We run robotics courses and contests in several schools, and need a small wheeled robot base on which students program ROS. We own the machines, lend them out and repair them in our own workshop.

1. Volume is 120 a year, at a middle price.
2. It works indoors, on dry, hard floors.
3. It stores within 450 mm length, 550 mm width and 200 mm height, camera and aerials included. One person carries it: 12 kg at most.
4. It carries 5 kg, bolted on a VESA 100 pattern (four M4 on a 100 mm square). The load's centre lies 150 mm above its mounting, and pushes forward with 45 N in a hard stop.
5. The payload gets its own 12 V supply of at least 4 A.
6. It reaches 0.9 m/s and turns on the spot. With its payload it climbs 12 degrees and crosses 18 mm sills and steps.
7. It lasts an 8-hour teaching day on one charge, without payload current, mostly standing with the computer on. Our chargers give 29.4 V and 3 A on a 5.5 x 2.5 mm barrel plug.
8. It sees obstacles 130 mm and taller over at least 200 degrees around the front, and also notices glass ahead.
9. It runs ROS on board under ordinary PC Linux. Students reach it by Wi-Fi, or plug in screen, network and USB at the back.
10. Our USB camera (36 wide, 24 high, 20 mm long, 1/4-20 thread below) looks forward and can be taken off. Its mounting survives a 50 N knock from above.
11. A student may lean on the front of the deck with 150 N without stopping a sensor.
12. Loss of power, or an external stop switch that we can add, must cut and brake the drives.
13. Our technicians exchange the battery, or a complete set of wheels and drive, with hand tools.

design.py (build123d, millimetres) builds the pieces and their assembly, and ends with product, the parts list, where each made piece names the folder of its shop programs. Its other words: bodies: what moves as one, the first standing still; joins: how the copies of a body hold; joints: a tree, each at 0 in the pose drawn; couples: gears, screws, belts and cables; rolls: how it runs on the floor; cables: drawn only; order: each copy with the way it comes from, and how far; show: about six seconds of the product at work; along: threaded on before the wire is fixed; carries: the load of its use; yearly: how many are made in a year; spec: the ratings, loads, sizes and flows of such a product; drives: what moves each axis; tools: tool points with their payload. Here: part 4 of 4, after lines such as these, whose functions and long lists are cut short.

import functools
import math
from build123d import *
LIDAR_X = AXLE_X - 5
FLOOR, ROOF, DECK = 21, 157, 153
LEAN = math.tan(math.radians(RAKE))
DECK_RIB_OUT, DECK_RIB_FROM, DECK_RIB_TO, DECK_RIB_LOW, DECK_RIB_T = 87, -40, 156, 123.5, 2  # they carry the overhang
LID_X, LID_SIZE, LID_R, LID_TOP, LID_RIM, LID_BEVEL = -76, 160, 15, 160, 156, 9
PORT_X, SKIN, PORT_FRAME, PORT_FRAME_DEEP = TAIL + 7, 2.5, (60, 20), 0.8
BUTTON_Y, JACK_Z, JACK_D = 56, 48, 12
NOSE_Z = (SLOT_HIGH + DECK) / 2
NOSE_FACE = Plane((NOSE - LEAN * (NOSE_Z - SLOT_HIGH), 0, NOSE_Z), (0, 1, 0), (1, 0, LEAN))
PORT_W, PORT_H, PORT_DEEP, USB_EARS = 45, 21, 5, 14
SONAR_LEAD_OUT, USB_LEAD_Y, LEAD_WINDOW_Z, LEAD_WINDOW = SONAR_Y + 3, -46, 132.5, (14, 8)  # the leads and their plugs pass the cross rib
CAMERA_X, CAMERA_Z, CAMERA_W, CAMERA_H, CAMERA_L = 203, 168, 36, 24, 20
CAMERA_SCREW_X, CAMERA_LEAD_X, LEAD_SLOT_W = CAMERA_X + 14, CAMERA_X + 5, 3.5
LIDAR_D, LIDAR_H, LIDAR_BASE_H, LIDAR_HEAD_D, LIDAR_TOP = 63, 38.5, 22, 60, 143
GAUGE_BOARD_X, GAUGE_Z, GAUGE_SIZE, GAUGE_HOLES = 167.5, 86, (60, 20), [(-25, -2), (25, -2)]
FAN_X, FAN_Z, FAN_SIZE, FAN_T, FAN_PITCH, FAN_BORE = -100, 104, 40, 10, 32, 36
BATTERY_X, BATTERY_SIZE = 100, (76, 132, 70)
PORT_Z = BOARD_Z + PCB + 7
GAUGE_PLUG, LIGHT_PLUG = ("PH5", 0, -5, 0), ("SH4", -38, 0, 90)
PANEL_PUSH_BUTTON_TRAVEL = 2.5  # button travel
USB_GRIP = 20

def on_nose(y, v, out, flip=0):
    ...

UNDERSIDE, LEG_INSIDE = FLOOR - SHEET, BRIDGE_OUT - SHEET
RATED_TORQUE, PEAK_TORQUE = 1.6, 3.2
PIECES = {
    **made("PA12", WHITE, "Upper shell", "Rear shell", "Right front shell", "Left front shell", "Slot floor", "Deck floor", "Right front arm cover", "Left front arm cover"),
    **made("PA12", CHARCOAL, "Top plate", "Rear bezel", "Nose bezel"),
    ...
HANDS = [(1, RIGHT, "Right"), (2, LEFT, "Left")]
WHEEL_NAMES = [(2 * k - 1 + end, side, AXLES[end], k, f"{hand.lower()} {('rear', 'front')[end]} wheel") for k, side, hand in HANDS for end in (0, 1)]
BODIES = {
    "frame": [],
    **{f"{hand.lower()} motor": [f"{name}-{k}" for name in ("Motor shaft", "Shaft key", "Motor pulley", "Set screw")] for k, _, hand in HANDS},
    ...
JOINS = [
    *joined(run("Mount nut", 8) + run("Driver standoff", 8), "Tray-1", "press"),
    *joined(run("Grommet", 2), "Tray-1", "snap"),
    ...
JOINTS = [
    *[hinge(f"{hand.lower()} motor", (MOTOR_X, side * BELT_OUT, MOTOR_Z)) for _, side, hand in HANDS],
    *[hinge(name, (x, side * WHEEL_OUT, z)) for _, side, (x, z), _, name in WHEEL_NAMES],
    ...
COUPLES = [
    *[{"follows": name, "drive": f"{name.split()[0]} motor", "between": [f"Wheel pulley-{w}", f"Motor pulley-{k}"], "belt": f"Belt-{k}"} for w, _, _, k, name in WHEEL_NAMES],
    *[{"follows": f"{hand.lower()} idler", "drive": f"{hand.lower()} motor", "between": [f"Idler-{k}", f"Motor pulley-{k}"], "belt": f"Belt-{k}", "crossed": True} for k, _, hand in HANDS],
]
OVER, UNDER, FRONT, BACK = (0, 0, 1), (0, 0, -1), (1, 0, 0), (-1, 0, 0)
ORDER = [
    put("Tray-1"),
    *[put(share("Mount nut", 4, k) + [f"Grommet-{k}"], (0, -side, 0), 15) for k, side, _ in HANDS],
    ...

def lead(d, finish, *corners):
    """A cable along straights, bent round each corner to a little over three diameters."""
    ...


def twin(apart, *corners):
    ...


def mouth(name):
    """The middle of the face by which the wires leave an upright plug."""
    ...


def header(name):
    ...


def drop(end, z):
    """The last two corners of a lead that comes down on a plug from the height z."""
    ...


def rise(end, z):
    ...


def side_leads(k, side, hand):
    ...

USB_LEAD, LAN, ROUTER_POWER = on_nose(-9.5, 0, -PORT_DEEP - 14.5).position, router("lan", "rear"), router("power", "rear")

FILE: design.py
# Rails and what hangs on them:
#   24 V, 15 A fuse: battery > XT30 > fuse > main switch with soft start on the control board, which the rear button turns on.
#   Charger, 29.4 V 3 A: rear socket > Micro-Fit lead > 5 A fuse > diode > main fuse > battery.
#   The controller reads the charger's voltage ahead of the diode; while it is there, it holds the enable line low and shows the charge on the arrows.
#   24 V, 2.3 A a side (5 A peak), and 0.2 A for its spring brake: 6.3 A fuse on the control board > VH lead > driver board > brake relay > Micro-Fit lead > motor (three phases, Hall sensors, encoder, spring brake).
#   12 V, 3 A converter, 1.8 A used: computer (XH lead, 1.3 A, and 0.3 A for lidar and camera), fan, arm lights.
#   12 V, 5 A converter behind a 5 A fuse, for the payload alone: Mini-Fit outlet under the top plate; the accessory's lead leaves by a notch.
#   This converter starts at 20.1 V and stops at 18.8 V, early in the main switch's ramp.
#   5 V, 1 A module, 0.6 A used: router, ultrasonic modules, gauge, and the 3.3 V regulator for controller, USB bridge and inertial sensor.
#   5 V, 1 A module on each driver: its controller, the Hall sensors and the encoder.
#   5 V USB from the computer: lidar, and the nose socket with the camera.
#   Signals: PH8 lead to each driver (enable, speed, direction, brake, fault, encoder); USB lead to the computer; LAN lead to the router; a coaxial lead to each antenna.
#   Stop: a relay on each driver joins the motor to its bridge only while it has 24 V and its enable line is high; at rest it shorts all three windings.
#   So the rear button, which cuts the 24 V and pulls the enable line low, stops and brakes both drives, as do a blown fuse, a flat battery, a reset, and opening the stop plug,
#   a link under the top plate that an external stop switch can replace. Each motor's spring brake is open only while it drives with 24 V and enable line there; shut, it holds on a slope.
CABLES = [
    *side_leads(*HANDS[0]), *side_leads(*HANDS[1]),
    lead(5, "red", (BATTERY_X - BATTERY_SIZE[0] / 2, -59, 74), (44, -59, 74), (44, -59, 114), *drop(mouth("battery"), 114)),
    lead(3.5, "red", (PORT_X + 18.5, BUTTON_Y, JACK_Z), (-50, 62, JACK_Z), (-50, 62, 122), *drop(mouth("charger"), 122)),
    lead(3, "blue", (PORT_X + 37, BUTTON_Y, PORT_Z), (-60, BUTTON_Y, PORT_Z), (-60, BUTTON_Y, 96), *drop(mouth("button"), 96)),
    lead(3.5, "yellow", *rise(mouth("computer"), 98), *drop(header("power"), 98)),
    lead(2.5, "grey", *rise(mouth("usb"), 88), *drop(header("usb drive"), 88)),
    lead(2.5, "red", *rise(mouth("router"), ROUTER_POWER.Z), (-92, 40, ROUTER_POWER.Z), (-92, ROUTER_POWER.Y, ROUTER_POWER.Z), ROUTER_POWER),
    lead(4, "blue", *rise(header("lan"), LAN.Z), (-104, 40, LAN.Z), (-104, LAN.Y, LAN.Z), LAN),
    lead(2, "red", (FAN_X + FAN_SIZE / 2, FAN_T / 2 - LEG_INSIDE, FAN_Z), (-60, FAN_T / 2 - LEG_INSIDE, FAN_Z), *drop(mouth("fan"), FAN_Z)),
    *twin((1.1, 1.1, 0), mouth("gauge board"), (147, 0, GAUGE_Z + GAUGE_PLUG[2]), (147, 71, GAUGE_Z + GAUGE_PLUG[2]), (54, 71, 92), *drop(mouth("gauge"), 92)),
    lead(3, "black", (LIDAR_X - LIDAR_D / 2, 0, 134), *drop(header("usb lidar"), 134)),
    lead(3, "black", USB_LEAD, (USB_LEAD.X, USB_LEAD_Y, USB_LEAD.Z), (60, USB_LEAD_Y, 136), *drop(header("usb nose"), 136)),
    lead(2.5, "black", (CAMERA_LEAD_X, 0, CAMERA_Z - CAMERA_H / 2), (CAMERA_LEAD_X, 0, NOSE_Z + LEAN * (CAMERA_LEAD_X - NOSE_FACE.origin.X)), on_nose(0, 0, USB_GRIP - PORT_DEEP - 2).position),
]

product = {
    "name": "ROS mobile robot base",
    "yearly": 120,
    "pieces": PIECES,
    "bodies": BODIES,
    "joins": JOINS,
    "joints": JOINTS,
    "couples": COUPLES,
    "rolls": {"along": [1, 0, 0], "wheels": [[name, f"Tyre-{w}"] for w, _, _, _, name in WHEEL_NAMES], "driven_by": "right rear wheel"},
    "drives": [
        *[{"joint": f"{hand.lower()} motor", "by": [f"Gearbox-{k}", f"Motor shaft-{k}"], "rated": RATED_TORQUE, "peak": PEAK_TORQUE, "speed": 1200} for k, _, hand in HANDS],
        {"joint": "lidar head", "by": ["Lidar base-1", "Lidar head-1"], "rated": 0.01, "peak": 0.02, "speed": 4320},
    ],
    "tools": [{"on": "Top plate-1", "at": [LID_X, 0, LID_TOP], "payload_kg": 5}],
    "carries": [{"on": ["Top plate-1"], "newtons": 50}],
    "cables": CABLES,
    "order": ORDER,
    "show": [
        {"move": {"power button": PANEL_PUSH_BUTTON_TRAVEL}, "seconds": 0.3},
        {"light": True, "move": {"lidar head": 720}, "seconds": 0.7, "steady": True},
        {"move": {"right motor": 400, "left motor": 400, "lidar head": 2520}, "seconds": 2.5},
        {"move": {"right motor": 0, "left motor": 0, "lidar head": 4320}, "seconds": 2.5},
    ],
    "spec": {"size": [None, 527, None], "grams": 10600, "volts": 24, "run_hours": 8, "mates": [["Bridge-1", "VESA 100"]],
             "loads": [*[{"joint": f"{hand.lower()} motor", "newton_metres": PEAK_TORQUE} for _, _, hand in HANDS],
                       {"on": "Top plate-1", "newtons": 45, "way": list(FRONT), "at": [LID_X, 0, LID_TOP + 150]},  # the payload in a hard stop
                       {"on": "Upper shell-1", "newtons": 150, "way": list(UNDER), "at": [DECK_RIB_TO, 0, DECK]},  # a hand leans on the deck
                       {"on": "Camera-1", "newtons": 50, "way": list(UNDER), "at": [CAMERA_SCREW_X, 0, CAMERA_Z + CAMERA_H / 2]}]},  # a knock
}
